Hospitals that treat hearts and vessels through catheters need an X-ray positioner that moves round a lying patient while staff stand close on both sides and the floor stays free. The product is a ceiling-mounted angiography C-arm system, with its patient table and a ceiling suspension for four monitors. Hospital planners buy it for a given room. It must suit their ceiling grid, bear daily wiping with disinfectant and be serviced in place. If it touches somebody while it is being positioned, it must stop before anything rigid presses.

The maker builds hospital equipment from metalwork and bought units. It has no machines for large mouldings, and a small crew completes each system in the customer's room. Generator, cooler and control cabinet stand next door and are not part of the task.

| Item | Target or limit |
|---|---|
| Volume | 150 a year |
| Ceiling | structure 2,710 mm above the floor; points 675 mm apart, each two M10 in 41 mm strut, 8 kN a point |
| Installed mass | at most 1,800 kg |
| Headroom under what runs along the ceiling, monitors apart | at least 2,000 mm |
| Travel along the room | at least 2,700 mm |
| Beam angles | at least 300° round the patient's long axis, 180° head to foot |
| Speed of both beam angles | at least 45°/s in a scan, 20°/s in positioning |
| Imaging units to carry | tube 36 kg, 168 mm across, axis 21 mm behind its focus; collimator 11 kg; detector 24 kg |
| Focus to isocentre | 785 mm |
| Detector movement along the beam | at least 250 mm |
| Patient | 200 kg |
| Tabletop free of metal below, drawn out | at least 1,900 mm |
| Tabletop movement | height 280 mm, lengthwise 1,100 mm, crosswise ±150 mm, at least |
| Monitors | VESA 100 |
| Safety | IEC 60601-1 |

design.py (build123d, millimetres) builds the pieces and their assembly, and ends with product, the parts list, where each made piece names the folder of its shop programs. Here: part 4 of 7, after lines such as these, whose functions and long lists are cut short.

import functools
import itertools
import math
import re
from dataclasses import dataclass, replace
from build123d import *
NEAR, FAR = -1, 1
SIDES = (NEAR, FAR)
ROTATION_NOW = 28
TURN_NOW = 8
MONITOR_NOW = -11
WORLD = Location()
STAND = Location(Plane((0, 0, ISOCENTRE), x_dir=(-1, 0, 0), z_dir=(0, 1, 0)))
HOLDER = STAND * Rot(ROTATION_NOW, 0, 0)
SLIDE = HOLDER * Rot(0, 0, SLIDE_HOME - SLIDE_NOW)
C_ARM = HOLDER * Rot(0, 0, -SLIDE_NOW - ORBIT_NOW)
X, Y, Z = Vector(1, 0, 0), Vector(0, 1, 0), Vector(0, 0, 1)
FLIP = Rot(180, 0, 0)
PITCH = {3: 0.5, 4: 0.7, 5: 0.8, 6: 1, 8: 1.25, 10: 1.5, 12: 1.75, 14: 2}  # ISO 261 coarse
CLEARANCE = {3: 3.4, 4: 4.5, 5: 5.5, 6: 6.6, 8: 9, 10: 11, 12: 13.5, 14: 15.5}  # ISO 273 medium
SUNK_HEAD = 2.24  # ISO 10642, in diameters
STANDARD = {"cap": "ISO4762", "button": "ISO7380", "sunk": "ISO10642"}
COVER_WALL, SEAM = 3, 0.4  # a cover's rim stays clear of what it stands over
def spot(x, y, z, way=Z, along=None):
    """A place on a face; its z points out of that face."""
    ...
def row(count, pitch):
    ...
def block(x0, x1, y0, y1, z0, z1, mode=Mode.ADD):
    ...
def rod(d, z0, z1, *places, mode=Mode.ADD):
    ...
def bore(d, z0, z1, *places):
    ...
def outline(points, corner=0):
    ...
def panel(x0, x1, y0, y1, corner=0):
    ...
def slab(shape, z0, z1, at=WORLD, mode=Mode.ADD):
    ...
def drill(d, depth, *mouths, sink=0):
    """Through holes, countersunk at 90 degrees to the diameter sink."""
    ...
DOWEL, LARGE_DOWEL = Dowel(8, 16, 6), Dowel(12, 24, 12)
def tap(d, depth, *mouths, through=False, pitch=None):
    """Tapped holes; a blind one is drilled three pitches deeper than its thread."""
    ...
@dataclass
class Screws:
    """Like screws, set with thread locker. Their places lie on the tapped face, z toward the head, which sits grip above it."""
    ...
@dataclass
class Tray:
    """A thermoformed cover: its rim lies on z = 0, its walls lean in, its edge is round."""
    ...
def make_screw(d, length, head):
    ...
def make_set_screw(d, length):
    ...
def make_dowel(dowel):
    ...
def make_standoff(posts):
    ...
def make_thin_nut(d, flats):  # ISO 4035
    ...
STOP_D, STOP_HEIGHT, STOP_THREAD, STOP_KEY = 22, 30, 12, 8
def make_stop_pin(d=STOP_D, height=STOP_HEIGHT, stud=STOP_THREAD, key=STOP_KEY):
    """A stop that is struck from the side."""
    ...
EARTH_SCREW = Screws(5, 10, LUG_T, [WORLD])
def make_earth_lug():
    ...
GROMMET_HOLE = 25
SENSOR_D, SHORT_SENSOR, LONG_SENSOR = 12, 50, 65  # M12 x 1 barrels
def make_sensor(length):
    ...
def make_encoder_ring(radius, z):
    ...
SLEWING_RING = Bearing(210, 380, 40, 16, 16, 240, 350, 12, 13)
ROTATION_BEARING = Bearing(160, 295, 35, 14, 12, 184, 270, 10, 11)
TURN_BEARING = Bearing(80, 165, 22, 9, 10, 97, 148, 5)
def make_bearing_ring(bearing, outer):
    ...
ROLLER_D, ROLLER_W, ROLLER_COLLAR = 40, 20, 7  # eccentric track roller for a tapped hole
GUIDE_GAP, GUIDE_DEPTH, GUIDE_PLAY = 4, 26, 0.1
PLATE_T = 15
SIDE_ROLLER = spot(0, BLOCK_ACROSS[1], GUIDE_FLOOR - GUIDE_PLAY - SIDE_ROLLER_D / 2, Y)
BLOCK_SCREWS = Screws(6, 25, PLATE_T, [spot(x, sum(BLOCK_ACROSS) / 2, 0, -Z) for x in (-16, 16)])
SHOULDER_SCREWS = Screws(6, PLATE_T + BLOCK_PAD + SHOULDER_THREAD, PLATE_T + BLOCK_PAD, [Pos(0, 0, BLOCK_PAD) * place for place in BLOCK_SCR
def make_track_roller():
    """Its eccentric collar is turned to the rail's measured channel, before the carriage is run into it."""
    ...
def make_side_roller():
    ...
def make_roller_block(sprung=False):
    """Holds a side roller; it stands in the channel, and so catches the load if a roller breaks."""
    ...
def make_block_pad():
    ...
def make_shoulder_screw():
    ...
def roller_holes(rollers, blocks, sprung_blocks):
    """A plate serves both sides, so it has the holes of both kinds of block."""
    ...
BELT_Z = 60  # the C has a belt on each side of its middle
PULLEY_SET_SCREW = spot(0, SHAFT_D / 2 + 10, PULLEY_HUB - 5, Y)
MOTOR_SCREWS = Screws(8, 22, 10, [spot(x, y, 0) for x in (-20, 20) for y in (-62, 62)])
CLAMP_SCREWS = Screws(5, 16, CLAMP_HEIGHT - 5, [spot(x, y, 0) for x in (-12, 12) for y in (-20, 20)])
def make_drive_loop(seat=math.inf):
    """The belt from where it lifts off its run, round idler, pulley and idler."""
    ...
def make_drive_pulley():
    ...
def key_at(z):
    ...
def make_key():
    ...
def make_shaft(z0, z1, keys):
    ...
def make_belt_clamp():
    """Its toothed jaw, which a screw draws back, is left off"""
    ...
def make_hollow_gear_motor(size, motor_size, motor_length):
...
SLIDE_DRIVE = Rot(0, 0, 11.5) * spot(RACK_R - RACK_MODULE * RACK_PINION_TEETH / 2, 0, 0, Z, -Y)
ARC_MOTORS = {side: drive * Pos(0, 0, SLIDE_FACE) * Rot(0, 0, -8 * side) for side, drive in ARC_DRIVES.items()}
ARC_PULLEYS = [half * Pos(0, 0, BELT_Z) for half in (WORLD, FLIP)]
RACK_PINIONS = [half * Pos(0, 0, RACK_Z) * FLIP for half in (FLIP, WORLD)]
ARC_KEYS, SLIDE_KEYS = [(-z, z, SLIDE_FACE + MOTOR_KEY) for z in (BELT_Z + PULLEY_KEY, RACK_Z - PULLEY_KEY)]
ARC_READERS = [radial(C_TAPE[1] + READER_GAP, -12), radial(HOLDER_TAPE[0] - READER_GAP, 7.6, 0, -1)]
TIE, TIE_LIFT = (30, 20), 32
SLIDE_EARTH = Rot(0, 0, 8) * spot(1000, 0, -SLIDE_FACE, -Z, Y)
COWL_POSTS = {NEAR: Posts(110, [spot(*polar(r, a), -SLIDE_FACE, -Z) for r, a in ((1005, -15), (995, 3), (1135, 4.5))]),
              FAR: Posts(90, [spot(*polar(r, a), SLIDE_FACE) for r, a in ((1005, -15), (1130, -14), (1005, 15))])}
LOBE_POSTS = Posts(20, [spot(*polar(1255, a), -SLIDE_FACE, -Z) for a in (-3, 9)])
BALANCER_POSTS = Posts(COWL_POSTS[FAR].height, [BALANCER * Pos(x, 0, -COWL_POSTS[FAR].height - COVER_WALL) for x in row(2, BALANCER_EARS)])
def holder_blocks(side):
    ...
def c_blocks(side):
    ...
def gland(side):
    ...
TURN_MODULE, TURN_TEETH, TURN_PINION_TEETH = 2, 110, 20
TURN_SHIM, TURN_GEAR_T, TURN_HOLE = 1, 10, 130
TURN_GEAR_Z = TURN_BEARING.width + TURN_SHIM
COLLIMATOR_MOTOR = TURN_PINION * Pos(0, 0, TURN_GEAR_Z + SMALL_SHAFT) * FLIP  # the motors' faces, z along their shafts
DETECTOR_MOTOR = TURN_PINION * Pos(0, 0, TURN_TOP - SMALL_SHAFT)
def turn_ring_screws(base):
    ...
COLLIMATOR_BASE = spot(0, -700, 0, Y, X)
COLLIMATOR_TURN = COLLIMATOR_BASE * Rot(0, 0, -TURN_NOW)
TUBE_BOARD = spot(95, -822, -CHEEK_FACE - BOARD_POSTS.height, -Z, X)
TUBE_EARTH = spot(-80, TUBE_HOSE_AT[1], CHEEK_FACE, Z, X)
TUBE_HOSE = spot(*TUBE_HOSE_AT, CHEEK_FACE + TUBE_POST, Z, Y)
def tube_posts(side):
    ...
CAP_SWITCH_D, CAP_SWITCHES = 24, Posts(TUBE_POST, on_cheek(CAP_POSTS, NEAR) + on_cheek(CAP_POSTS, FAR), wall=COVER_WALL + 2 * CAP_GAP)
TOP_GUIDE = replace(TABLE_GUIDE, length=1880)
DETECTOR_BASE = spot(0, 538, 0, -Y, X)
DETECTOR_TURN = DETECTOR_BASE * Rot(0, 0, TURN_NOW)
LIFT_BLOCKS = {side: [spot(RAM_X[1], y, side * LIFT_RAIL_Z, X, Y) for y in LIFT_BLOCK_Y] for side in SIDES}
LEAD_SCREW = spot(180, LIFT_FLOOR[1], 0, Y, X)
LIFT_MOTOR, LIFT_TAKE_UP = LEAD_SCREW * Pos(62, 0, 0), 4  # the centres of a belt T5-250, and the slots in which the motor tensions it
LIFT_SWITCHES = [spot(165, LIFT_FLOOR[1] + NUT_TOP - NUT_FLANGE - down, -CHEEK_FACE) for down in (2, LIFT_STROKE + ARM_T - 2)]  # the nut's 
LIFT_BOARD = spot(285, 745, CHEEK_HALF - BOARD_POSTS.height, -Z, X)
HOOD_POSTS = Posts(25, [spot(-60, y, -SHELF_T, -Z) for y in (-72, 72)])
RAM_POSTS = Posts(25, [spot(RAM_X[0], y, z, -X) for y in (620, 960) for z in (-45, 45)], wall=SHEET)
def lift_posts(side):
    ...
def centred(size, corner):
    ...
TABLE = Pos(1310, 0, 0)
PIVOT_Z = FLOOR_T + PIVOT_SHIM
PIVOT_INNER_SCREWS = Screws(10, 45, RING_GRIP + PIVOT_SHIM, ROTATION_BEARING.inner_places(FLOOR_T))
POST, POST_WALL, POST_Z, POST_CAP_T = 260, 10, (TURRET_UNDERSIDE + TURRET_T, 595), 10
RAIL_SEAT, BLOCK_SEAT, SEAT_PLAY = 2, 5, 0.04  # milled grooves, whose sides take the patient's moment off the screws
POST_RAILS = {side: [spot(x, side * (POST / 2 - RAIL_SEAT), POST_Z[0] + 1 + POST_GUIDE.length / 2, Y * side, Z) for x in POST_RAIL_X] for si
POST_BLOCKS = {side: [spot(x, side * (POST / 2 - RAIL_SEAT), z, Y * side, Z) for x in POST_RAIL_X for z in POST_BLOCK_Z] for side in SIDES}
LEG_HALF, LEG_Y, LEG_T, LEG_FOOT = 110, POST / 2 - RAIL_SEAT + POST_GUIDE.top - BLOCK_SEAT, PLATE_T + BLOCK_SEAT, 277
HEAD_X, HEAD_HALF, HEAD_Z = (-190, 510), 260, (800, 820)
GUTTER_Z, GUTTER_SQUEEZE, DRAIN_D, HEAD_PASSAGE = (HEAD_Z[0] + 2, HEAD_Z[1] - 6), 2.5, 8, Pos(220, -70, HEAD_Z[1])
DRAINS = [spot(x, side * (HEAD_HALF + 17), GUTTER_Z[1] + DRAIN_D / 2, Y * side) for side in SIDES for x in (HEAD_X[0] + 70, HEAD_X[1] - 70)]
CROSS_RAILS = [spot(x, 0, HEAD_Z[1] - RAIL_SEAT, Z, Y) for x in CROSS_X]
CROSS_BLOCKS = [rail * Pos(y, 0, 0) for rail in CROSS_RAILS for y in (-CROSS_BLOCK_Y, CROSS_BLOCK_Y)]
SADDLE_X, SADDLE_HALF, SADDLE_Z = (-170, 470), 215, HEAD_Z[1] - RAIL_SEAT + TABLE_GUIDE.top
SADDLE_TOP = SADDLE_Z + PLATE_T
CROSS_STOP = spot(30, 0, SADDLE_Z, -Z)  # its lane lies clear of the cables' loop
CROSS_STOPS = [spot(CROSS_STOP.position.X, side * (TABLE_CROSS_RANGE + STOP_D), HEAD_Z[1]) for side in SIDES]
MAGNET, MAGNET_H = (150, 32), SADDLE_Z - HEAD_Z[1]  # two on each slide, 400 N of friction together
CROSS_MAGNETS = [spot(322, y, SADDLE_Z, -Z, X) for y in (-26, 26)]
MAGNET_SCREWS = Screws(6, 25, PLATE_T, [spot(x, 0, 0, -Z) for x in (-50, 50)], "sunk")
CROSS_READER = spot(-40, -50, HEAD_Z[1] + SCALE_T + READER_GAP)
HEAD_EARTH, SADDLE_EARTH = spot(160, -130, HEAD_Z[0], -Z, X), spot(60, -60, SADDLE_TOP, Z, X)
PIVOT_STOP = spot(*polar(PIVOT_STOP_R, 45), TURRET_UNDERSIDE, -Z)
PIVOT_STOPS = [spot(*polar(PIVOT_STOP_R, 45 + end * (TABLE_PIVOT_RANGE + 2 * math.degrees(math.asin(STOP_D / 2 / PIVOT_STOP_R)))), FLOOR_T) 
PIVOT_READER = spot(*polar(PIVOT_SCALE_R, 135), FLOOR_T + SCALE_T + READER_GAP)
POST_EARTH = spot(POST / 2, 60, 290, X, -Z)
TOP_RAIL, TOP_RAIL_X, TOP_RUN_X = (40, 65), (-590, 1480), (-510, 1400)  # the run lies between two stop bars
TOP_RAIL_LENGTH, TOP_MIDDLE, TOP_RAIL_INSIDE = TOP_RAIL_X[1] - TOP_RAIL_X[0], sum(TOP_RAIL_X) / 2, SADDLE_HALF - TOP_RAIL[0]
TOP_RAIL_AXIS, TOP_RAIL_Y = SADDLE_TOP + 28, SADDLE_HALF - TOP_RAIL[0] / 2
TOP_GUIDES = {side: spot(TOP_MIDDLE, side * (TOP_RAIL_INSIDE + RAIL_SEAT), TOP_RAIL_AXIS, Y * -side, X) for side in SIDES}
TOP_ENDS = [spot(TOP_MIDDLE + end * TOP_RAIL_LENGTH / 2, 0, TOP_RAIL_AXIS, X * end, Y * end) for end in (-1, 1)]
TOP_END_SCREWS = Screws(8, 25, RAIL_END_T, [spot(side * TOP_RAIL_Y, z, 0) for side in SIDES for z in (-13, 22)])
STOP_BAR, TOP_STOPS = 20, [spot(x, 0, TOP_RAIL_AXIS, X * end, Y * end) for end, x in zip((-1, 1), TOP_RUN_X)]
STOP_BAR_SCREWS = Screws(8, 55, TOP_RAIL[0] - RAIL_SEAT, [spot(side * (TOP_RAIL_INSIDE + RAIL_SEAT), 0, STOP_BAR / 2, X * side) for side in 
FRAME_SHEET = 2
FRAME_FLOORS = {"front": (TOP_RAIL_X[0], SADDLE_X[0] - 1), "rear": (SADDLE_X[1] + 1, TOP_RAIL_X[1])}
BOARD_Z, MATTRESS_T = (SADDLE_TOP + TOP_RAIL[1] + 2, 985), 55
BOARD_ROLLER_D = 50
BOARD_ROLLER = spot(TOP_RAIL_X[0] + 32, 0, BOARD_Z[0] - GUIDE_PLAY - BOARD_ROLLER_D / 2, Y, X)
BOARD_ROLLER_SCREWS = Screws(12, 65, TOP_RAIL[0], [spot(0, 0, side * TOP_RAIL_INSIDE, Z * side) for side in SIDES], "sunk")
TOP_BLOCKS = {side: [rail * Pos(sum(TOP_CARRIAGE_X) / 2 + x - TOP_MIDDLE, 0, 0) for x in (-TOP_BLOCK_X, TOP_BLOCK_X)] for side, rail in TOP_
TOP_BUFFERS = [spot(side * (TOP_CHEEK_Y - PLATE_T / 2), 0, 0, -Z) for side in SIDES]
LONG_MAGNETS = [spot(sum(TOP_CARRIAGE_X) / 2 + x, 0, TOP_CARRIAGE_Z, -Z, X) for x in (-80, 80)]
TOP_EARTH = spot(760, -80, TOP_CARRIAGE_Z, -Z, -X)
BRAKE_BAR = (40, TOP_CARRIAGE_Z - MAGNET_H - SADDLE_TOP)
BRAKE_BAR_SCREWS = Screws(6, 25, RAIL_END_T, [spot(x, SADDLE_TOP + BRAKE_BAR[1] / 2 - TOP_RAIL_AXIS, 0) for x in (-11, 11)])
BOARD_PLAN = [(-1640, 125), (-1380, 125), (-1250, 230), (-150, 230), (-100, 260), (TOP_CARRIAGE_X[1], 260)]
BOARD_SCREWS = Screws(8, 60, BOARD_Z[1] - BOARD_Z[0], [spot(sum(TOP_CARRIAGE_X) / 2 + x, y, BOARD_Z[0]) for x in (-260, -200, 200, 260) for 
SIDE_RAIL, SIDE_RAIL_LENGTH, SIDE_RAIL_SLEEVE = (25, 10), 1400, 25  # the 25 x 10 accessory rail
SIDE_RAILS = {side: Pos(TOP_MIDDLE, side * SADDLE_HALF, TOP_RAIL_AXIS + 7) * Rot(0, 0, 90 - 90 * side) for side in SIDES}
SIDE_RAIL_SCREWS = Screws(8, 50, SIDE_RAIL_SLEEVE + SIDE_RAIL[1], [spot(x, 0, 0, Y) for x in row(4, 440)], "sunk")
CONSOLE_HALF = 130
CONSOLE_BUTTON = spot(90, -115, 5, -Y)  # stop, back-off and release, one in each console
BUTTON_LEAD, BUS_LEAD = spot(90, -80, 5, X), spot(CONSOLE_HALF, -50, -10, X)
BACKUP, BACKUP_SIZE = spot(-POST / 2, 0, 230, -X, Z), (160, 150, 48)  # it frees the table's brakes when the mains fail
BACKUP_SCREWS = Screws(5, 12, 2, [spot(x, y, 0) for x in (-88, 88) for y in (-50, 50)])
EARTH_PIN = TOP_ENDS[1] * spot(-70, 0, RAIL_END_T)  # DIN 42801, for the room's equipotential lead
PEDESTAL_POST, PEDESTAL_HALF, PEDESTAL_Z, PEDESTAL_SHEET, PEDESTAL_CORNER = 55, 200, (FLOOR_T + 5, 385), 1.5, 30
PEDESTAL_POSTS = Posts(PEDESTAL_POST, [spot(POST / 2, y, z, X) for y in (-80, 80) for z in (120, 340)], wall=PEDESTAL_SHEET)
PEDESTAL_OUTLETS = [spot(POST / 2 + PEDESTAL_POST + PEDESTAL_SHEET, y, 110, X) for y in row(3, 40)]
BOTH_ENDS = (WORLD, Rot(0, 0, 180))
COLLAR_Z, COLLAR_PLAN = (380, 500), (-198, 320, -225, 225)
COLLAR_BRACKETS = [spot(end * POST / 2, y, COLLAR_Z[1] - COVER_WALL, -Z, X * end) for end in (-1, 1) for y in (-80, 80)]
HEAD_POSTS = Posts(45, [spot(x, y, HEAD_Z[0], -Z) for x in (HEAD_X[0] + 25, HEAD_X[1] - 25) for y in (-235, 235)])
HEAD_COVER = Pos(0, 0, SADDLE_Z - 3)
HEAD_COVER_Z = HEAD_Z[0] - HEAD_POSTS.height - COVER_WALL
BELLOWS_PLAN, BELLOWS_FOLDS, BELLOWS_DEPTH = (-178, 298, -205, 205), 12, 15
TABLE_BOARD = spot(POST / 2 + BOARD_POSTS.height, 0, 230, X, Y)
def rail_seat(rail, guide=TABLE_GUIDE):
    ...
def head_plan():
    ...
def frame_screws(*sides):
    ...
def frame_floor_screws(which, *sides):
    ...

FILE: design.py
def make_holding_magnet():
    with BuildPart() as magnet:
        slab(centred(MAGNET, 2), 0, MAGNET_H)
        bore(6, -12, 0, *MAGNET_SCREWS.places)
    return magnet.part


def make_top_rail(side):
    with BuildPart() as rail:
        block(*TOP_RAIL_X, side * TOP_RAIL_INSIDE, side * SADDLE_HALF, SADDLE_TOP, SADDLE_TOP + TOP_RAIL[1])
        rail_seat(TOP_GUIDES[side], TOP_GUIDE)
        TOP_GUIDE.rail_screws.tap(at=TOP_GUIDES[side])
        SIDE_RAIL_SCREWS.tap(at=SIDE_RAILS[side])
        for screws in (frame_screws(side), *[frame_floor_screws(which, side) for which in FRAME_FLOORS]):
            screws.tap()
        tap(8, 18, *[end * place for end in TOP_ENDS for place in TOP_END_SCREWS.places if (end * place).position.Y * side > 0])
        for screws, frames in ((STOP_BAR_SCREWS, TOP_STOPS), (BOARD_ROLLER_SCREWS, [BOARD_ROLLER])):
            drill(CLEARANCE[screws.d], TOP_RAIL[0], *[seat for seat in screws.seats(*frames) if seat.position.Y * side > 0], sink=SUNK_HEAD * screws.d)
    return rail.part


def make_stop_bar():
    """Its ends lie in the grooves of the guide rails."""
    half = TOP_RAIL_INSIDE + RAIL_SEAT
    with BuildPart() as bar:
        block(-half, half, -STOP_BAR / 2, STOP_BAR / 2, 0, STOP_BAR)
        STOP_BAR_SCREWS.tap()
        tap(8, STOP_BAR, *TOP_BUFFERS, through=True)
    return bar.part


def make_board_roller():
    with BuildPart() as roller:
        rod(BOARD_ROLLER_D, 5 - TOP_RAIL_INSIDE, TOP_RAIL_INSIDE - 5)
        chamfer(roller.edges().filter_by(GeomType.CIRCLE), 1)
        rod(25, -TOP_RAIL_INSIDE, TOP_RAIL_INSIDE)
        bore(12, -30, 0, *BOARD_ROLLER_SCREWS.places)
    return roller.part


def make_top_end():
    with BuildPart() as bar:
        slab(panel(-SADDLE_HALF, SADDLE_HALF, SADDLE_TOP - FRAME_SHEET - TOP_RAIL_AXIS, SADDLE_TOP + TOP_RAIL[1] - TOP_RAIL_AXIS, 4), 0, RAIL_END_T)
        TOP_END_SCREWS.clear()
        BRAKE_BAR_SCREWS.clear()
        tap(6, RAIL_END_T, TOP_ENDS[1].inverse() * EARTH_PIN, through=True)
    return bar.part


def make_earth_pin():
    with BuildPart() as pin:
        with BuildSketch():
            RegularPolygon(5, 6, major_radius=False)
        extrude(amount=5)
        rod(6, -RAIL_END_T, 25)
    return pin.part


def make_brake_bar():
    with BuildPart() as bar:
        block(*TOP_RAIL_X, -BRAKE_BAR[0] / 2, BRAKE_BAR[0] / 2, SADDLE_TOP, SADDLE_TOP + BRAKE_BAR[1])
        for end in TOP_ENDS:
            BRAKE_BAR_SCREWS.tap(at=end)
    return bar.part


def board_plan(inset=0):
    half = [(x + inset * (1 if x < 0 else -1), y - inset) for x, y in BOARD_PLAN]
    return outline(half + [(x, -y) for x, y in half[::-1]], 45)


def make_table_board():
    with BuildPart() as board:
        slab(board_plan(), *BOARD_Z)
        fillet(board.edges().group_by(Axis.Z)[0], 12)
        BOARD_SCREWS.clear()
    return board.part


def make_mattress():
    with BuildPart() as mattress:
        slab(board_plan(3), BOARD_Z[1], BOARD_Z[1] + MATTRESS_T)
        fillet(mattress.edges().group_by(Axis.Z)[-1], 18)
    return mattress.part


def make_side_rail():
    with BuildPart() as rail:
        block(-SIDE_RAIL_LENGTH / 2, SIDE_RAIL_LENGTH / 2, SIDE_RAIL_SLEEVE, SIDE_RAIL_SLEEVE + SIDE_RAIL[1], -SIDE_RAIL[0] / 2, SIDE_RAIL[0] / 2)
        SIDE_RAIL_SCREWS.clear(SIDE_RAIL[1])
    return rail.part


def make_console():
    """Its origin is the back of the accessory rail, which its jaws grip."""
    half, jaw = CONSOLE_HALF, SIDE_RAIL[0] / 2
    with BuildPart() as console:
        extrude(Plane.YZ * outline([(-25, -45), (-115, -45), (-115, 35), (-25, 75)], 10), half, both=True)
        block(-half + 30, half - 30, -26, 4, -jaw - 8, jaw + 8)
        block(-half, half, -SIDE_RAIL[1], 0, -jaw, jaw, Mode.SUBTRACT)
        block(-half, half, 0, 4, -jaw + 3, jaw - 3, Mode.SUBTRACT)
        desk = Pos(0, -70, 55) * Rot(24, 0, 0)
        rod(10, -2, 40, desk * Pos(-80, 0), desk * Pos(80, 0))
        with Locations(desk * Pos(-80, 0, 48), desk * Pos(80, 0, 48)):
            Sphere(16)
        rod(14, -2, 3, *[desk * Pos(x, y) for x in row(4, 24) for y in row(3, 24)])
        bore(22, -45, 0, CONSOLE_BUTTON)
        bore(8, 0, 50, BUTTON_LEAD)
    return console.part


def make_stop_button():
    with BuildPart() as button:
        rod(22, -24, 0)
        rod(28, 0, 14)
        rod(40, 14, 26)
        fillet(button.edges().sort_by(Axis.Z)[-1], 8)
    return button.part


def make_push_button():
    with BuildPart() as button:
        rod(22, -24, 9)
        fillet(button.edges().sort_by(Axis.Z)[-1], 2)
        rod(29, 0, 6)
    return button.part


def make_backup_supply():
    with BuildPart() as box:
        slab(centred(BACKUP_SIZE[:2], 6), 0, BACKUP_SIZE[2])
        slab(centred((BACKUP_SIZE[0] + 32, BACKUP_SIZE[1] - 20), 6), 0, BACKUP_SCREWS.grip)
        BACKUP_SCREWS.clear()
    return box.part


def make_pedestal_cover():
    x = PEDESTAL_OUTLETS[0].position.X
    with BuildPart() as cover:
        with BuildSketch(Plane.XY.offset(PEDESTAL_Z[0])):
            for inset, mode in ((0, Mode.ADD), (PEDESTAL_SHEET, Mode.SUBTRACT)):
                RectangleRounded(2 * (x - inset), 2 * (PEDESTAL_HALF - inset), PEDESTAL_CORNER - inset, mode=mode)
            add(panel(0.5, POST, -POST, POST), mode=Mode.INTERSECT)
        extrude(amount=PEDESTAL_Z[1] - PEDESTAL_Z[0])
        PEDESTAL_POSTS.screws.clear()
        bore(GROMMET_HOLE, -PEDESTAL_SHEET, 0, *PEDESTAL_OUTLETS)
    return cover.part


def column_opening():
    return centred((POST + 6, 2 * (LEG_Y + LEG_T + 11)), 11)


def collar_tray():
    return Tray(panel(*COLLAR_PLAN, 35), COLLAR_Z[1] - COLLAR_Z[0], 10)


COLLAR = Pos(0, 0, COLLAR_Z[0])


def make_pedestal_collar():
    with BuildPart() as collar:
        add(collar_tray().shell())
        slab(column_opening(), 0, COLLAR_Z[1], mode=Mode.SUBTRACT)
        drill(20, COVER_WALL, spot(220, -70, COLLAR_Z[1] - COLLAR_Z[0]))  # for the cable
        for bracket in COLLAR_BRACKETS:
            SKIRT_SCREW.clear(at=COLLAR.inverse() * bracket)
    return collar.part


def head_tray():
    return Tray(panel(HEAD_X[0] - 18, HEAD_X[1] + 18, -HEAD_HALF - 18, HEAD_HALF + 18, 42), HEAD_COVER.position.Z - HEAD_COVER_Z, 18)


def make_head_cover():
    with BuildPart() as cover:
        add(head_tray().shell(NEAR))
        slab(column_opening(), -HEAD_Z[0], 0, mode=Mode.SUBTRACT)
        HEAD_POSTS.screws.clear(at=HEAD_COVER.inverse())
        drill(20, COVER_WALL, HEAD_COVER.inverse() * spot(220, -70, HEAD_COVER_Z, -Z))  # for the cable
        drill(DRAIN_D, 2 * COVER_WALL, *[HEAD_COVER.inverse() * drain for drain in DRAINS])
    return cover.part


def make_gutter_seal():
    """Drawn free: the cover squeezes it by a sixth."""
    with BuildPart() as seal:
        add(HEAD_COVER * mirror(head_tray().solid(COVER_WALL - GUTTER_SQUEEZE), Plane.XY, mode=Mode.PRIVATE))
        split(bisect_by=Plane.XY.offset(GUTTER_Z[0]))
        split(bisect_by=Plane.XY.offset(GUTTER_Z[1]), keep=Keep.BOTTOM)
        slab(head_plan(), *HEAD_Z, mode=Mode.SUBTRACT)
    return seal.part


def make_bellows():
    x0, x1, y0, y1 = BELLOWS_PLAN
    rise = (HEAD_COVER_Z - COLLAR_Z[1]) / BELLOWS_FOLDS / 2
    with BuildPart() as bellows:
        for wall, mode in ((0, Mode.ADD), (1.5, Mode.SUBTRACT)):
            insets = [wall - BELLOWS_DEPTH * (k % 2) for k in range(2 * BELLOWS_FOLDS + 1)]
            loft([Pos(0, 0, COLLAR_Z[1] + k * rise) * panel(x0 + d, x1 - d, y0 + d, y1 - d) for k, d in enumerate(insets)], ruled=True, mode=mode)
    return bellows.part


def make_foot_switch():
    with BuildPart() as switch:
        slab(panel(-230, 230, -110, 110, 25), 0, 12)
        slab(panel(-220, 220, 40, 105, 15), 12, 55)
        for x in row(4, 105):
            extrude(Plane.YZ.offset(x) * outline([(-95, 10), (41, 10), (41, 45), (-95, 24)]), 42, both=True)
        add(make_bent_tube([(-205, 72, 50), (-205, 72, 125), (205, 72, 125), (205, 72, 50)], 50, 14))
    return switch.part


# ---------------------------------------------------------------- monitor suspension; its carriage's frame has x along the rails

MONITOR_X, MONITOR_GAUGE, TROLLEY_Y = 1912, 350, 1450
MONITOR_RAILS = {side: Pos(MONITOR_X + side * MONITOR_GAUGE, MONITOR_RAIL_MIDDLE, RAIL_CHANNEL) * Rot(0, 0, -90 * side) for side in SIDES}
TROLLEY = Pos(MONITOR_X, TROLLEY_Y, 0) * Rot(0, 0, 90)
TROLLEY_HALF, TROLLEY_BEAM_X = 330, 230
TROLLEY_ROLLERS, TROLLEY_BLOCK, TROLLEY_SPRUNG_BLOCK = (250, 300), 190, 130
BOOM, BOOM_WALL, BOOM_X, BOOM_TOP = (120, 160), 8, (-850, 320), 2520
BOOM_UNDERSIDE = BOOM_TOP - BOOM[1]
BOOM_PLACE = TROLLEY * spot(0, 0, BOOM_TOP - BOOM[1] / 2, X, Y)
TROLLEY_BEAMS = [TROLLEY * spot(x, 0, BOOM_TOP + BEAM / 2, -Y, X) for x in (-TROLLEY_BEAM_X, TROLLEY_BEAM_X)]
TROLLEY_REACH = TROLLEY_ROLLERS[1] + ROLLER_D / 2 + BUFFER
MONITOR_TRAVEL_RANGE = [MONITOR_RAIL_MIDDLE + end * (MONITOR_RAIL_LENGTH / 2 - TROLLEY_REACH) - TROLLEY_Y for end in (-1, 1)]
PLUNGER = 40
TROLLEY_PLUNGER = spot(0, MONITOR_GAUGE + GUIDE_GAP, RAIL_CHANNEL - 29, -Y)
HANGER_T, FLANGE_PLATE_T = 12, 10
COLUMN_BASE = TROLLEY * spot(-705, 0, BOOM_UNDERSIDE - HANGER_T, -Z, X)  # a turntable's frame
BOOM_OUTLETS = [BOOM_PLACE.inverse() * COLUMN_BASE * Pos(0, 0, -HANGER_T), spot(0, BOOM[1] / 2, 100, Y)]
BOOM_EARTH = BOOM_PLACE * spot(0, BOOM[1] / 2, 30, Y, Z)
CABLE_X, CABLE_RISE, CABLE_OUTLET = MONITOR_X + 150, 1740, 2500  # the cable's loops hang beside the boom, between these two places along the rails
CABLE_TRACK = (Pos(CABLE_X, 1700, HOSE_RAIL_TOP) * Rot(0, 0, 90), 1500, [MONITOR_RAIL_MIDDLE + k * RAIL_POINT_PITCH - 1700 for k in (1, 2)])  # in line with the monitor rails' points
CABLE_POINTS = [CABLE_TRACK[0] * Pos(x, 0, 0) for x in CABLE_TRACK[2]]
CABLE_TROLLEY = Pos(CABLE_X, (CABLE_RISE + CABLE_OUTLET) / 2, HOSE_RAIL_TOP) * Rot(0, 0, -90)
COLUMN_TURN = COLUMN_BASE * Rot(0, 0, -MONITOR_NOW)
COLUMN_STOP, COLUMN_LUG = spot(116, 0, 0), 30  # they keep the cable from winding up
MONITOR_SWIVEL_RANGE = 180 - math.degrees(math.asin((COLUMN_LUG + STOP_D) / 2 / COLUMN_STOP.position.X))
HANGER_SCREWS = Screws(8, 20, HANGER_T, [spot(x, y, -HANGER_T) for x in (-115, 115) for y in (-30, 30)])
COLUMN_SCREWS = Screws(5, 25, TURN_SHIM + FLANGE_PLATE_T, TURN_BEARING.inner_places(TURN_BEARING.width))
COLUMN_PLUNGER = spot(0, 92, TURN_GEAR_Z, -Z)
MONITORS = Pos(COLUMN_BASE.position.X, COLUMN_BASE.position.Y, 0) * Rot(0, 0, MONITOR_NOW)  # x along the row, its front toward -y
COLUMN, COLUMN_WALL, COLUMN_Z = 60, 4, (1290, COLUMN_BASE.position.Z - TURN_GEAR_Z - FLANGE_PLATE_T)
SCREEN, SCREEN_PITCH, SCREEN_ROW = (420, 390, 65), 425, (-10, 1672)
DISPLAY, DISPLAY_AT = (480, 310, 80), (230, 2155)
CROSS_BEAM, CROSS_BEAM_WALL, VESA, VESA_PLATE, VESA_T = (40, 60), 3, 100, 125, 4
VESA_PLACES = [spot(x, -COLUMN / 2 - CROSS_BEAM[0] - VESA_T, z, Y, X) for x, z in [(SCREEN_ROW[0] + x, SCREEN_ROW[1]) for x in row(3, SCREEN_PITCH)] + [DISPLAY_AT]]
VESA_SCREWS = Screws(4, 12, VESA_T, [spot(x, y, 0) for x in row(2, VESA) for y in row(2, VESA)])
HANDLE_D, HANDLE_WALL, HANDLE_BEND, HANDLE_Z = 25, 2, 60, 1330
HANDLE_Y = -(COLUMN + HANDLE_D) / 2
HANDLE_PATH = [(-770, HANDLE_Y, 1910), (-770, HANDLE_Y, HANDLE_Z), (560, HANDLE_Y, HANDLE_Z), (560, HANDLE_Y, 1940)]
ROW_BEAM, DISPLAY_BEAM = (HANDLE_PATH[0][0] + HANDLE_D / 2, HANDLE_PATH[-1][0] - HANDLE_D / 2), (-COLUMN / 2, DISPLAY_AT[0] + 70)
COLUMN_EARTH = MONITORS * spot(-70, 0, COLUMN_Z[1], -Z, -X)
HANDLE_OUTLET = spot(-150, HANDLE_Y + HANDLE_D / 2, HANDLE_Z, Y)
DOSE_DISPLAY = spot(-COLUMN / 2, 0, 1335, -X, Y)
SPLITTER = spot(-COLUMN / 2, 0, 2060, -X, Y)
COLUMN_BOX = 260
COLUMN_OUTLET = spot(-COLUMN / 2, 0, 2200, -X)
BOX_SCREWS = Screws(5, 70, COLUMN, [spot(0, y, 0, -Z) for y in (-25, 25)])


def trolley_guides(along, throw=0):
    return [spot(way * along, MONITOR_GAUGE, RAIL_CHANNEL + throw, Y, -X) for way in (-1, 1)]


def trolley_rollers():
    return [guide for along, throw in zip(TROLLEY_ROLLERS, TWIN_THROWS) for guide in trolley_guides(along, throw)]


def make_trolley_side():
    with BuildPart() as side:
        slab(panel(-TROLLEY_HALF + 10, TROLLEY_HALF - 10, BOOM_TOP - 10, RAIL_CHANNEL + 30, 10), 0, PLATE_T, spot(0, MONITOR_GAUGE, 0, -Y, X))
        roller_holes(trolley_rollers(), trolley_guides(TROLLEY_BLOCK), trolley_guides(TROLLEY_SPRUNG_BLOCK))
        tap(SENSOR_D, PLATE_T, TROLLEY_PLUNGER * Pos(0, 0, PLATE_T + GUIDE_GAP), through=True)
    return side.part


def make_boom():
    with BuildPart() as boom:
        add(make_box_tube(*BOOM, BOOM_WALL, *BOOM_X))
        HANGER_SCREWS.tap(BOOM_WALL, BOOM_PLACE.inverse() * COLUMN_BASE)
        drill(GROMMET_HOLE, BOOM_WALL, *BOOM_OUTLETS)
        EARTH_SCREW.tap(BOOM_WALL, BOOM_PLACE.inverse() * BOOM_EARTH)
    return boom.part


def tube_ends(span):
    return [spot(0, 0, span[0], -Z), spot(0, 0, span[1])]


def make_tube_plug(w, h, wall):
    with BuildPart() as plug:
        slab(centred((w, h), 2 * wall), 0, 4)
        slab(centred((w - 2 * wall + 0.04, h - 2 * wall + 0.04), wall + 0.02), -12, 0)  # its ribs are drawn as one land
        slab(centred((w - 2 * wall - 4, h - 2 * wall - 4), wall), -12, 0, mode=Mode.SUBTRACT)
    return plug.part


def make_hanger_plate():
    with BuildPart() as plate:
        slab(centred((270, 220), 40), -HANGER_T, 0)
        bore(TURN_HOLE, -HANGER_T, 0)
        turn_ring_screws(HANGER_T).clear()
        HANGER_SCREWS.clear()
        tap(STOP_THREAD, HANGER_T, COLUMN_STOP, through=True)
        tap(SENSOR_D, HANGER_T, COLUMN_PLUNGER * Pos(0, 0, TURN_GEAR_Z + HANGER_T), through=True)
    return plate.part


def make_column_flange():
    with BuildPart() as flange:
        rod(204, TURN_GEAR_Z, TURN_GEAR_Z + FLANGE_PLATE_T)
        slab(panel(-COLUMN_STOP.position.X - STOP_D / 2, 0, -COLUMN_LUG / 2, COLUMN_LUG / 2, 5), TURN_GEAR_Z, TURN_GEAR_Z + FLANGE_PLATE_T)
        bore(GROMMET_HOLE, TURN_GEAR_Z, TURN_GEAR_Z + FLANGE_PLATE_T)
        EARTH_SCREW.tap(FLANGE_PLATE_T, COLUMN_TURN.inverse() * COLUMN_EARTH)
        COLUMN_SCREWS.clear(FLANGE_PLATE_T)
    return flange.part


def make_monitor_column():
    with BuildPart() as column:
        add(make_box_tube(COLUMN, COLUMN, COLUMN_WALL, *COLUMN_Z))
        for box in (DOSE_DISPLAY, SPLITTER):
            drill(CLEARANCE[5], COLUMN, *BOX_SCREWS.seats(box))
        drill(GROMMET_HOLE, COLUMN_WALL, COLUMN_OUTLET)
    return column.part


def cross_beam_place(z):
    return spot(0, -(COLUMN + CROSS_BEAM[0]) / 2, z, X, Y)


def make_cross_beam(span):
    return make_box_tube(*CROSS_BEAM, CROSS_BEAM_WALL, *span)


def make_vesa_plate():  # VESA 100
    with BuildPart() as plate:
        slab(centred((VESA_PLATE, VESA_PLATE), 10), 0, VESA_T)
        VESA_SCREWS.clear()
    return plate.part


def make_monitor(w, h, depth):
    with BuildPart() as monitor:
        slab(centred((w, h), 10), -depth, -20)
        slab(centred((w - 120, h - 120), 20), -20, 0)
        slab(centred((w - 50, h - 70), 2), -depth, 3 - depth, mode=Mode.SUBTRACT)
        bore(4, -10, 0, *VESA_SCREWS.places)
    return monitor.part


def make_monitor_handle():
    with BuildPart() as handle:
        add(make_bent_tube(HANDLE_PATH, HANDLE_BEND, HANDLE_D, HANDLE_WALL))
        drill(12, HANDLE_D / 2, HANDLE_OUTLET)  # for the lamps' leads
    return handle.part


def make_warning_lamp():
    with BuildPart() as lamp:
        rod(36, 0, 45)
        fillet(lamp.edges().sort_by(Axis.Z)[-1], 15)
        rod(HANDLE_D - 2 * HANDLE_WALL - 0.2, -20, 0)  # bonded in the tube
    return lamp.part


def make_column_box(length):
    with BuildPart() as box:
        slab(centred((56, 90), 8), 0, length)
        bore(5, -12, 0, *BOX_SCREWS.places)
    return box.part


# ---------------------------------------------------------------- bookkeeping of the assembly

FITTED = {}  # each copy's group and place
HARDWARE = {}  # the screws and standoffs, as they are bought
LINKS = {"room": ["rails", "monitor_rails", "floor"],
         "carriage": ["carriage_cover", "carriage_sprung"],
         "stand": ["duct", "flank", "back", "skirt", "cuff"],
         "holder": ["holder_top", "holder_foot"],
         "slide": ["near", "far", "near_bar", "far_bar", "near_cowl", "far_cowl", "balancer", "lobe", "orbit_reader", "slide_reader"],
         "c": ["tube_end", "tube_near", "tube_far", "tube_cap", "lift", "lift_near", "lift_far", "lift_hood"],
         "ram": ["arm", "hood", "ram_cover"], "detector": [], "collimator": [],
         "turret": ["pedestal", "collar"], "head": ["head_cover"], "saddle": ["frame", "front_floor", "rear_floor", "brake_bar"], "top": [],
         "trolley": ["trolley_sprung"], "monitors": [], "cable_trolley": [], **{f"hose_trolley_{k}": [] for k in range(1, len(HOSE_TROLLEYS) + 1)},
         **{rotor: [] for rotor in ("travel_shaft", "swivel_pinion", "rotation_pinion", "slide_shaft", "orbit_shaft", "lift_screw", "lift_motor", "detector_pinion", "collimator_pinion")}}


def within(frames, places):
    listed = lambda some: [some] if isinstance(some, Location) else list(some)
    return [frame * place for frame in listed(frames) for place in listed(places)]


def fit(name, shape, **groups):
    """Copies of a piece; each keyword is the link, or the group in a link, that carries them."""
    places = [(group, place) for group, some in groups.items() for place in within(WORLD, some)]
    FITTED.update({f"{name}-{k}": entry for k, entry in enumerate(places, 1)})
    return [place * shape for _, place in places]


def screw(name, **groups):
    """groups: the screws, and the frame or frames that they lie in."""
    kind = next(iter(groups.values()))[0]
    HARDWARE[name] = {"bought": f"{STANDARD[kind.head]} M{kind.d}x{kind.length}", "finish": "zinc steel"}
    seats = {group: screws.seats(*within(WORLD, frames)) for group, (screws, frames) in groups.items()}
    return fit(name, make_screw(kind.d, kind.length, kind.head), **seats)


def thread(d, depth, mouths=(WORLD,), male=False, pitch=None):
    return [{"male": male, "d": d, "pitch": pitch or PITCH[d], "from": point(mouth), "to": point(mouth * Pos(0, 0, -depth))} for mouth in mouths]


def standoff(name, **groups):
    kind = next(iter(groups.values()))[0]
    HARDWARE[name] = {"bought": f"hexagon standoff M{kind.d} x {kind.height}, male and female", "material": "steel", "finish": "zinc steel", "grams": round(0.017 * kind.d ** 2 * kind.height, 1),
                      "threads": thread(kind.d, kind.studs.length, male=True) + thread(kind.d, 2 * kind.d, [Pos(0, 0, kind.height)])}
    return fit(name, make_standoff(kind), **{group: within(frames, posts.places) for group, (posts, frames) in groups.items()})


def point(place):
    return [round(c, 4) for c in (place.position if isinstance(place, Location) else Vector(place))]


def way(frame, axis=Z):
    return [round(c, 7) for c in (frame * Pos(axis)).position - frame.position]


def copies(name, *groups):
    return [copy for copy, (group, _) in FITTED.items() if copy.rsplit("-", 1)[0] == name and (group in groups or not groups)]


def one(name, *groups):
    return copies(name, *groups)[0]


def put(what, side=None, travel=100):
    """A step of the order: a piece's name, a group's name with @, or a list of copies."""
    step = {"put": what if isinstance(what, list) else [what] if what[0] == "@" else copies(what)}
    return {**step, "from": point(side) if isinstance(side, Vector) else side, "travel": travel} if side is not None else step


def slide_in(name, *groups, axis=Z, travel=60):
    """Steps that bring copies in along their own axis, those that are parallel together."""
    steps = {}
    for copy in copies(name, *groups):
        steps.setdefault(tuple(way(FITTED[copy][1], axis)), []).append(copy)
    return [put(some, list(side), travel) for side, some in steps.items()]


def screw_in(name, *groups):
    length = re.search(r"x(\d+)$", HARDWARE[name]["bought"]) if name in HARDWARE else None
    return slide_in(name, *groups, travel=int(length[1]) + 5 if length else 25)


def group(name, *steps):
    return {"group": name, "steps": [step for some in steps for step in (some if isinstance(some, list) else [some])]}


def members(step):
    return [copy for inner in step["steps"] for copy in members(inner)] if "group" in step else [copy for copy in step["put"] if copy[0] != "@"]


def wound(name):  # a belt is unrolled onto its seat and threaded round its wheels, and a tape is unrolled and stuck down
    return {"put": copies(name), "in_place": "wound"}


def guide_steps(*groups):
    """Track rollers, then each side roller in its block, and the blocks on their plate."""
    steps = slide_in("Track roller", *groups, travel=30) + slide_in("Holder roller", *groups, travel=30) + slide_in("Block pad", *groups, travel=40)
    for holder, roller in zip(copies("Roller block", *groups) + copies("Sprung block", *groups), copies("Side roller", *groups)):
        steps += [group(holder, put([holder]), put([roller], way(FITTED[roller][1]), 30)), put("@" + holder, way(FITTED[holder][1]), 40)]
    return steps


def leg(link, frame, *points):
    return [(link, (frame * Pos(*at)).position) for at in points]


def plug(link, face, lead):
    """The last stretch of a cable, square onto a face."""
    return leg(link, face, (0, 0, lead), (0, 0, 0))


def socket(link, servo_face, size, length, lead=30, which=1):
    return plug(link, servo_face * Pos(size * 0.3, which * size * 0.3, length * 0.97), lead)


def cable(d, finish, *legs):
    """A cable that runs straight from corner to corner, and rounds each at three and a half diameters."""
    corners = [corner for some in legs for corner in some]
    runs = [b - a for (_, a), (_, b) in zip(corners, corners[1:])]
    through = [(*corners[0], runs[0])]
    for (link, at), before, after in zip(corners[1:], runs, runs[1:]):
        reach = 3.5 * d * math.tan(math.radians(before.get_angle(after)) / 2)
        for run, sign in ((before, -1), (after, 1)):
            tangent = at + run.normalized() * sign * reach
            if (tangent - through[-1][1]).dot(run.normalized()) > d / 2:
                through.append((link, tangent, run))
    if (corners[-1][1] - through[-1][1]).dot(runs[-1].normalized()) < d / 2:
        through.pop()
    through.append((*corners[-1], runs[-1]))
    return {"d": d, "finish": finish, "through": [[link, point(at), point(run.normalized())] for link, at, run in through]}


def hose(d, finish, start, end, *between):
    """A corrugated hose whose ends are bonded in two sockets, each a link and the socket's floor. A station in a clamp brings its heading."""
    stations = [(start[0], start[1].position), *[station for some in between for station in some], (end[0], end[1].position)]
    runs = [(b[1] - a[1]).normalized() for a, b in zip(stations, stations[1:])]
    headings = [Vector(way(start[1])), *[station[2] if station[2:] else a + b for station, a, b in zip(stations[1:], runs, runs[1:])], -Vector(way(end[1]))]
    return {"d": d, "finish": finish, "through": [[link, point(at), point(heading.normalized())] for (link, at, *_), heading in zip(stations, headings)]}

def loom(conduit, finish, before, after):
    """The leads that run inside a hose, and stand out of its two ends"""
    first, *between, last = conduit["through"]
    moved = lambda station, by: [station[0], point(Vector(station[1]) + Vector(station[2]) * by), station[2]]
    return {"d": FLANGE_BORE - 4, "finish": finish, "through": [moved(first, -before), *between, moved(last, after)]}


if __name__ == "__main__":
    rails, monitor_rails, side_rails = list(RAILS.values()), list(MONITOR_RAILS.values()), within(TABLE, SIDE_RAILS.values())
    both_sides = [TROLLEY, TROLLEY * Rot(0, 0, 180)]
    swivel, rotation, turned_rotation = SWIVEL.frame, STAND * ROTATION.frame, HOLDER * ROTATION.frame
    swivel_drive, rotation_drive = swivel * SWIVEL.pinion, rotation * ROTATION.pinion
    swivel_pinion, rotation_pinion = swivel_drive * Rot(0, 0, 180 / PINION_TEETH), rotation_drive * Rot(0, 0, (180 - ROTATION_NOW * ROTATION_TEETH) / PINION_TEETH)
    orbit_drive, slide_drive = SLIDE * ORBIT_DRIVE, SLIDE * SLIDE_DRIVE
    collimator_base, collimator, detector_base, detector = C_ARM * COLLIMATOR_BASE, C_ARM * COLLIMATOR_TURN, C_ARM * DETECTOR_BASE, C_ARM * DETECTOR_TURN
    collimator_motor, detector_motor, pinion_now = collimator_base * COLLIMATOR_MOTOR, detector_base * DETECTOR_MOTOR, Rot(0, 0, -TURN_NOW * TURN_TEETH / TURN_PINION_TEETH)
    lead_screw, lift_motor = C_ARM * LEAD_SCREW, C_ARM * LIFT_MOTOR
    column = COLUMN_TURN
    holder_foot, holder_top = within(HOLDER, HOLDER_ARC.ends)
    pulleys = dict(travel_shaft=[TRAVEL_DRIVE], orbit_shaft=within(orbit_drive, ARC_PULLEYS))
    hubs = dict(pulleys, slide_shaft=within(slide_drive, RACK_PINIONS))
    racks = [HOLDER * Rot(0, 0, sum(RACK_SPAN)) * FLIP, HOLDER]
    clamps = dict(rails=within(RAILS[FAR], TRAVEL_CLAMPS), c=within(C_ARM, C_CLAMPS))
    blocks = dict(carriage=rail_guides(BOGIE_BLOCK, FAR), near=within(SLIDE, holder_blocks(NEAR)), far=within(SLIDE, holder_blocks(FAR)),
                  trolley=within(both_sides[0], trolley_guides(TROLLEY_BLOCK)))
    sprung_blocks = dict(carriage_sprung=rail_guides(BOGIE_SPRUNG_BLOCK, NEAR), trolley_sprung=within(both_sides[1], trolley_guides(TROLLEY_SPRUNG_BLOCK)))
    bar_blocks = dict(near_bar=within(SLIDE, c_blocks(NEAR)), far_bar=within(SLIDE, c_blocks(FAR)))
    glands = dict(near=SLIDE * gland(NEAR), far=SLIDE * gland(FAR))
    boards = dict(tube_near=C_ARM * TUBE_BOARD, lift_far=C_ARM * LIFT_BOARD, turret=TABLE * TABLE_BOARD)
    brackets = dict(skirt=within(STAND, SKIRT_BRACKETS), collar=within(TABLE, COLLAR_BRACKETS))
    all_brackets = dict(brackets, holder_foot=within(HOLDER, NOSE_BRACKETS))
    lift_blocks = dict(lift_near=within(C_ARM, LIFT_BLOCKS[NEAR]), lift_far=within(C_ARM, LIFT_BLOCKS[FAR]))
    post_rails, post_blocks = within(TABLE, POST_RAILS[NEAR] + POST_RAILS[FAR]), within(TABLE, POST_BLOCKS[NEAR] + POST_BLOCKS[FAR])
    cross_rails, cross_blocks = within(TABLE, CROSS_RAILS), within(TABLE, CROSS_BLOCKS)
    top_guides, top_blocks = within(TABLE, TOP_GUIDES.values()), within(TABLE, TOP_BLOCKS[NEAR] + TOP_BLOCKS[FAR])
    magnets = dict(saddle=within(TABLE, CROSS_MAGNETS), top=within(TABLE, LONG_MAGNETS))
    readers = dict(carriage=within(swivel_drive, SWIVEL.readers), stand=within(rotation_drive, ROTATION.readers),
                   orbit_reader=[SLIDE * ARC_READERS[0]], slide_reader=[SLIDE * ARC_READERS[1]])
    table_readers = dict(turret=[TABLE * PIVOT_READER], saddle=[TABLE * CROSS_READER])
    reader_seats = dict(carriage=BRACKET_TOP - SWIVEL.readers[0].position.Z, stand=BRACKET_TOP - ROTATION.readers[0].position.Z, orbit_reader=TIE_LIFT + TIE[1] / 2,
                        slide_reader=TIE_LIFT + TIE[1] / 2, turret=POST_Z[0] - PIVOT_READER.position.Z, saddle=SADDLE_TOP - CROSS_READER.position.Z)
    earths = dict(carriage=DECK_EARTH, stand=STAND * STAND_EARTH, near=SLIDE * SLIDE_EARTH, tube_far=C_ARM * TUBE_EARTH, turret=TABLE * POST_EARTH, head=TABLE * HEAD_EARTH,
                  saddle=TABLE * SADDLE_EARTH, top=TABLE * TOP_EARTH, trolley=BOOM_EARTH, monitors=COLUMN_EARTH)
    hose_trolleys = {f"hose_trolley_{k}": Pos(x, CEILING_HOSE.position.Y, HOSE_RAIL_TOP) for k, (x, _) in enumerate(HOSE_TROLLEYS, 1)}
    tow_link, tow_trolley = hose_trolleys.popitem()
    belt_widths = [Pos(0, 0, side * BELT_Z) for side in SIDES]
    each = lambda screws, groups: {name: (screws, frames) for name, frames in groups.items()}

    assembly = Compound(children=[
        *fit("Ceiling rail", make_rail(RAIL_LENGTH, RAIL_POINTS, True), rails=rails),  # Ceiling rail
        *fit("Ceiling track", make_rail_track(RAIL_LENGTH), rails=[rail * track for track in RAIL_TRACKS for rail in rails]),  # Ceiling track
        *fit("Monitor rail", make_rail(MONITOR_RAIL_LENGTH, MONITOR_RAIL_POINTS), monitor_rails=monitor_rails),  # Monitor rail
        *fit("Monitor track", make_rail_track(MONITOR_RAIL_LENGTH), monitor_rails=[rail * track for track in RAIL_TRACKS for rail in monitor_rails]),  # Monitor track
        *screw("Ceiling screw", rails=(ceiling_screws(RAIL_POINTS), rails), monitor_rails=(ceiling_screws(MONITOR_RAIL_POINTS), monitor_rails)),  # Ceiling screw
        *fit("Rail end", make_rail_end(), rails=within(rails, rail_ends(RAIL_LENGTH)), monitor_rails=within(monitor_rails, rail_ends(MONITOR_RAIL_LENGTH))),  # Rail end
        *screw("Rail end screw", rails=(rail_end_screws(RAIL_LENGTH), rails), monitor_rails=(rail_end_screws(MONITOR_RAIL_LENGTH), monitor_rails)),  # Rail end screw
        *fit("Buffer", make_buffer(), rails=within(rails, rail_buffers(RAIL_LENGTH)), monitor_rails=within(monitor_rails, rail_buffers(MONITOR_RAIL_LENGTH)),
             holder_top=within(holder_top, HOLDER_ARC.buffers), holder_foot=within(holder_foot, HOLDER_ARC.buffers), c=within(within(C_ARM, C_ARC.ends), C_ARC.buffers),
             frame=within(within(TABLE, TOP_STOPS), TOP_BUFFERS)),  # Buffer
        *fit("Stop pin", make_stop_pin(), floor=within(TABLE, PIVOT_STOPS), turret=TABLE * PIVOT_STOP, head=within(TABLE, CROSS_STOPS), saddle=TABLE * CROSS_STOP,
             trolley=COLUMN_BASE * COLUMN_STOP),  # Stop pin
        *fit("Earth lug", make_earth_lug(), **earths),  # Earth lug
        *screw("Earth screw", **each(EARTH_SCREW, earths)),  # Earth screw
        *fit("Travel belt", make_travel_belt(), rails=RAILS[FAR]),  # Travel belt
        *fit("Belt clamp", make_belt_clamp(), **clamps),  # Belt clamp
        *screw("Belt clamp screw", **each(CLAMP_SCREWS, clamps)),  # Belt clamp screw
        *fit("Ceiling plate", make_ceiling_plate(), room=WORLD),  # Ceiling plate
        *fit("Adapter plate", make_adapter_plate(), room=HOSE_POINTS[2:], monitor_rails=CABLE_POINTS),  # Adapter plate
        *screw("Ceiling plate screw", room=(ADAPTER_SCREWS, HOSE_POINTS), monitor_rails=(ADAPTER_SCREWS, CABLE_POINTS)),  # Ceiling plate screw
        *fit("Hose flange", make_hose_flange(), room=CEILING_HOSE, carriage=CARRIAGE_HOSE, tube_far=C_ARM * TUBE_HOSE),  # Hose flange
        *screw("Hose flange screw", room=(flange_screws(6), CEILING_HOSE), carriage=(flange_screws(CARRIAGE_END_T), CARRIAGE_HOSE)),  # Hose flange screw
        *fit("Hose rail", make_hose_rail(*HOSE_TRACK[1:]), room=HOSE_TRACK[0]),  # Hose rail
        *fit("Cable rail", make_hose_rail(*CABLE_TRACK[1:]), monitor_rails=CABLE_TRACK[0]),  # Cable rail
        *screw("Hose rail screw", room=(hose_rail_screws(HOSE_TRACK[2]), HOSE_TRACK[0]), monitor_rails=(hose_rail_screws(CABLE_TRACK[2]), CABLE_TRACK[0])),  # Hose rail screw
        *fit("Hose trolley", make_hose_trolley(SMALL_HOSE, HOSE_HANG), **hose_trolleys),  # Hose trolley
        *fit("Tow trolley", make_tow_trolley(), **{tow_link: tow_trolley}),  # Tow trolley
        *fit("Cable trolley", make_hose_trolley(16, CABLE_HANG), cable_trolley=CABLE_TROLLEY),  # Cable trolley

        *fit("Carriage side", make_carriage_side(), carriage=[WORLD, Pos(2 * CARRIAGE_MIDDLE, 0) * Rot(0, 0, 180)]),  # Carriage side
        *fit("Carriage beam", make_beam(GAUGE), carriage=[spot(x, 0, DECK_Z[1] + BEAM / 2, -Y, X) for x in (-BEAM_X, BEAM_X)]),  # Carriage beam
        *fit("Carriage deck", make_carriage_deck(), carriage=WORLD),  # Carriage deck
        *fit("Carriage head end", make_carriage_end(False), carriage=WORLD),  # Carriage head end
        *fit("Carriage foot end", make_carriage_end(True), carriage=WORLD),  # Carriage foot end
        *fit("Tow arm", make_tow_arm(), carriage=WORLD),  # Tow arm
        *fit("Tow arm plug", make_tube_plug(TOW_TUBE, TOW_TUBE, TOW_WALL), carriage=TOW_ENDS),  # Tow arm plug
        *screw("Tow arm screw", carriage=(TOW_SCREWS, WORLD)),  # Tow arm screw
        *fit("Carriage head cover", make_carriage_cover(False), carriage_cover=WORLD),  # Carriage head cover
        *fit("Carriage foot cover", make_carriage_cover(True), carriage_cover=WORLD),  # Carriage foot cover
        *screw("Carriage cover screw", carriage_cover=(CARRIAGE_COVER_SCREWS, [WORLD, OTHER_SIDE])),  # Carriage cover screw
        *fit("Track roller", make_track_roller(), carriage=bogie_rollers(FAR) + bogie_rollers(NEAR), trolley=within(both_sides, trolley_rollers())),  # Track roller
        *fit("Travel idler", make_travel_idler(), carriage=TRAVEL_IDLERS),  # Travel idler
        *fit("Roller block", make_roller_block(), **blocks, **bar_blocks),  # Roller block
        *fit("Side roller", make_side_roller(), **{name: within(some, SIDE_ROLLER) for name, some in {**blocks, **bar_blocks, **sprung_blocks}.items()}),  # Side roller
        *screw("Roller block screw", **each(BLOCK_SCREWS, blocks)),  # Roller block screw
        *fit("Sprung block", make_roller_block(True), **sprung_blocks),  # Sprung block
        *fit("Block pad", make_block_pad(), **sprung_blocks),  # Block pad
        *fit("Shoulder screw", make_shoulder_screw(), **{name: SHOULDER_SCREWS.seats(*some) for name, some in sprung_blocks.items()}),  # Shoulder screw
        *fit("Travel gear motor", make_hollow_gear_motor(80, 60, 150), carriage=TRAVEL_MOTOR),  # Travel gear motor
        *fit("Travel hollow shaft", make_hollow_shaft(), travel_shaft=TRAVEL_MOTOR * Rot(0, 0, 180)),  # Travel hollow shaft
        *screw("Gear motor screw", carriage=(MOTOR_SCREWS, TRAVEL_MOTOR), near=(MOTOR_SCREWS, SLIDE * ARC_MOTORS[NEAR]), far=(MOTOR_SCREWS, SLIDE * ARC_MOTORS[FAR])),  # Gear motor screw
        *fit("Travel shaft", make_shaft(*TRAVEL_SHAFT, TRAVEL_KEYS), travel_shaft=TRAVEL_DRIVE),  # Travel shaft
        *fit("Key", make_key(), travel_shaft=within(TRAVEL_DRIVE, map(key_at, TRAVEL_KEYS)), orbit_shaft=within(orbit_drive, map(key_at, ARC_KEYS)), slide_shaft=within(slide_drive, map(key_at, SLIDE_KEYS))),  # Key
        *fit("Drive pulley", make_drive_pulley(), **pulleys),  # Drive pulley
        *fit("Set screw", make_set_screw(6, 10), **{name: within(some, PULLEY_SET_SCREW) for name, some in hubs.items()}, holder=within(within(HOLDER, DEFLECTOR_FEET), CONE_SET_SCREW)),  # Set screw
        *fit("Travel loop", make_drive_loop(), carriage=TRAVEL_DRIVE),  # Travel loop
        *fit("Travel limit switch", make_sensor(SHORT_SENSOR), carriage=TRAVEL_SWITCHES),  # Travel limit switch

        *fit("Slewing outer ring", make_bearing_ring(SLEWING_RING, True), carriage=SWIVEL.ring),  # Slewing outer ring
        *fit("Slewing inner ring", make_bearing_ring(SLEWING_RING, False), stand=SWIVEL.ring),  # Slewing inner ring
        *screw("Slewing ring screw", carriage=(SWIVEL.outer_screws, swivel)),  # Slewing ring screw
        *fit("Swivel spacer", make_gear_spacer(SWIVEL), stand=swivel),  # Swivel spacer
        *fit("Swivel gear", make_ring_gear(SWIVEL), stand=swivel),  # Swivel gear
        *screw("Swivel gear screw", stand=(SWIVEL.inner_screws, swivel)),  # Swivel gear screw
        *fit("Swivel encoder ring", make_encoder_ring(SWIVEL.encoder_radius, SWIVEL.top), stand=swivel),  # Swivel encoder ring
        *fit("Drive bracket", make_drive_bracket(), carriage=swivel_drive, stand=rotation_drive),  # Drive bracket
        *screw("Drive bracket screw", carriage=(BRACKET_SCREWS, swivel_drive), stand=(BRACKET_SCREWS, rotation_drive)),  # Drive bracket screw
        *fit("Encoder reader", make_sensor(SHORT_SENSOR), **readers),  # Encoder reader
        *fit("Table reader", make_sensor(LONG_SENSOR), **table_readers),  # Table reader
        *fit("Reader nut", make_thin_nut(SENSOR_D, 18), **{name: within(some, Pos(0, 0, reader_seats[name])) for name, some in {**readers, **table_readers}.items()}),  # Reader nut
        *fit("Switch nut", make_thin_nut(SENSOR_D, 18), carriage=within(TRAVEL_SWITCHES, Pos(0, 0, PLATE_T + GUIDE_GAP - 2)),
             lift_near=within(within(C_ARM, LIFT_SWITCHES), Pos(0, 0, CHEEK_T))),  # Switch nut
        *fit("Swivel gear motor", make_gear_motor(60, 130, 1), carriage=swivel_drive),  # Swivel gear motor
        *fit("Swivel motor shaft", make_gear_motor_shaft(), swivel_pinion=swivel_pinion),  # Swivel motor shaft
        *fit("Pinion", make_pinion(), swivel_pinion=swivel_pinion, rotation_pinion=rotation_pinion),  # Pinion

        *fit("Stand", make_stand(), stand=STAND),  # Stand
        *fit("Dowel", make_dowel(DOWEL), stand=within(STAND, DOWEL.seats(PAD_DOWELS + SEAT_DOWELS))),  # Dowel
        *fit("Large dowel", make_dowel(LARGE_DOWEL), carriage=within(swivel_drive, LARGE_DOWEL.seats(BRACKET_DOWELS)), stand=within(rotation_drive, LARGE_DOWEL.seats(BRACKET_DOWELS)),
             holder=within(HOLDER, LARGE_DOWEL.seats(HUB_DOWELS))),  # Large dowel
        *fit("Duct cover", make_duct_cover(), duct=STAND * NEAR_FLANK),  # Duct cover
        *fit("Flank cover", make_tray_cover(flank_tray(), FLANK_POSTS, FAR_FLANK), flank=STAND * FAR_FLANK),  # Flank cover
        *fit("Back cover", make_back_cover(), back=STAND * BACK),  # Back cover
        *fit("Swivel cover", make_swivel_cover(), skirt=STAND * SKIRT),  # Swivel cover
        *fit("Cover bracket", make_cover_bracket(), **all_brackets),  # Cover bracket
        *screw("Cover bracket screw", **each(WALL_SCREW, all_brackets)),  # Cover bracket screw
        *screw("Skirt screw", **each(SKIRT_SCREW, brackets)),  # Skirt screw
        *fit("Hose cuff", make_hose_cuff(), cuff=STAND * CUFF),  # Hose cuff
        *screw("Hose cuff screw", cuff=(CUFF_SCREWS, STAND)),  # Hose cuff screw
        *standoff("Standoff 15", lift_near=(lift_posts(NEAR), C_ARM), lift_far=(lift_posts(FAR), C_ARM)),  # Standoff 15
        *standoff("Standoff 20", flank=(FLANK_POSTS, STAND), lobe=(LOBE_POSTS, SLIDE)),  # Standoff 20
        *standoff("Standoff 25", hood=(HOOD_POSTS, detector_base), ram_cover=(RAM_POSTS, C_ARM)),  # Standoff 25
        *standoff("Standoff 40", tube_near=(tube_posts(NEAR), C_ARM), tube_far=(tube_posts(FAR), C_ARM)),  # Standoff 40
        *standoff("Standoff 45", head_cover=(HEAD_POSTS, TABLE)),  # Standoff 45
        *standoff("Standoff 50", duct=(DUCT_POSTS, STAND), back=(BACK_POSTS, STAND)),  # Standoff 50
        *standoff("Standoff 55", pedestal=(PEDESTAL_POSTS, within(TABLE, BOTH_ENDS))),  # Standoff 55
        *standoff("Standoff 90", far_cowl=(COWL_POSTS[FAR], SLIDE), balancer=(BALANCER_POSTS, SLIDE)),  # Standoff 90
        *standoff("Standoff 110", near_cowl=(COWL_POSTS[NEAR], SLIDE)),  # Standoff 110
        *screw("Duct screw", duct=(DUCT_POSTS.screws, STAND), flank=(FLANK_POSTS.screws, STAND)),  # Duct screw
        *screw("Cover screw", back=(BACK_POSTS.screws, STAND),
               near_cowl=(COWL_POSTS[NEAR].screws, SLIDE), far_cowl=(COWL_POSTS[FAR].screws, SLIDE), lobe=(LOBE_POSTS.screws, SLIDE),
               tube_cap=(CAP_SWITCHES.screws, C_ARM),
               lift_near=(lift_posts(NEAR).screws, C_ARM), lift_far=(lift_posts(FAR).screws, C_ARM), hood=(HOOD_POSTS.screws, detector_base), ram_cover=(RAM_POSTS.screws, C_ARM),
               pedestal=(PEDESTAL_POSTS.screws, within(TABLE, BOTH_ENDS)), head_cover=(HEAD_POSTS.screws, TABLE)),  # Cover screw

        *fit("Large outer ring", make_bearing_ring(ROTATION_BEARING, True), stand=STAND * ROTATION.ring, turret=TABLE * Pos(0, 0, PIVOT_Z)),  # Large outer ring
        *fit("Large inner ring", make_bearing_ring(ROTATION_BEARING, False), holder=HOLDER * ROTATION.ring, floor=TABLE * Pos(0, 0, PIVOT_Z)),  # Large inner ring
        *screw("Bearing ring screw", stand=(ROTATION.outer_screws, rotation), floor=(PIVOT_INNER_SCREWS, TABLE)),  # Bearing ring screw
        *fit("Rotation spacer", make_gear_spacer(ROTATION), holder=turned_rotation),  # Rotation spacer
        *fit("Rotation gear", make_ring_gear(ROTATION), holder=turned_rotation),  # Rotation gear
        *screw("Rotation gear screw", holder=(ROTATION.inner_screws, turned_rotation)),  # Rotation gear screw
        *fit("Rotation encoder ring", make_encoder_ring(ROTATION.encoder_radius, ROTATION.top), holder=turned_rotation),  # Rotation encoder ring
        *fit("Rotation gear motor", make_gear_motor(100, 230, -1), stand=rotation_drive),  # Rotation gear motor
        *fit("Rotation motor shaft", make_gear_motor_shaft(True), rotation_pinion=rotation_pinion),  # Rotation motor shaft
        *fit("Pinion bearing", make_needle_bearing(), stand=rotation_drive),  # Pinion bearing
        *fit("Hub", make_hub(), holder=HOLDER * HUB),  # Hub
        *screw("Hub screw", holder=(HUB_SCREWS, HOLDER)),  # Hub screw
        *fit("Holder", make_holder(), holder=HOLDER),  # Holder
        *fit("Holder inner track", make_arc_track(HOLDER_ARC, -1), holder=within(HOLDER, track_places(HOLDER_ARC))),  # Holder inner track
        *fit("Holder outer track", make_arc_track(HOLDER_ARC, 1), holder=within(HOLDER, track_places(HOLDER_ARC))),  # Holder outer track
        *fit("Holder side track", make_side_track(HOLDER_ARC), holder=within(HOLDER, side_track_places(HOLDER_ARC))),  # Holder side track
        *fit("Holder top plate", make_arc_end(HOLDER_ARC), holder_top=holder_top),  # Holder top plate
        *fit("Holder foot plate", make_arc_end(HOLDER_ARC, True), holder_foot=holder_foot),  # Holder foot plate
        *screw("Holder end screw", holder=(HOLDER_ARC.end_screws, [holder_foot, holder_top])),  # Holder end screw
        *fit("Holder nose", make_holder_nose(), holder_foot=HOLDER),  # Holder nose
        *screw("Nose screw", holder_foot=(NOSE_SCREWS, within(HOLDER, NOSE_BRACKETS))),  # Nose screw
        *fit("Rack", make_rack(), holder=racks),  # Rack
        *screw("Rack screw", holder=(rack_screws(FAR), racks)),  # Rack screw
        *fit("Holder tape", make_arc_tape(*HOLDER_TAPE), holder=HOLDER),  # Holder tape
        *fit("Deflector cone", make_deflector_cone(), holder=within(HOLDER, DEFLECTOR_FEET)),  # Deflector cone
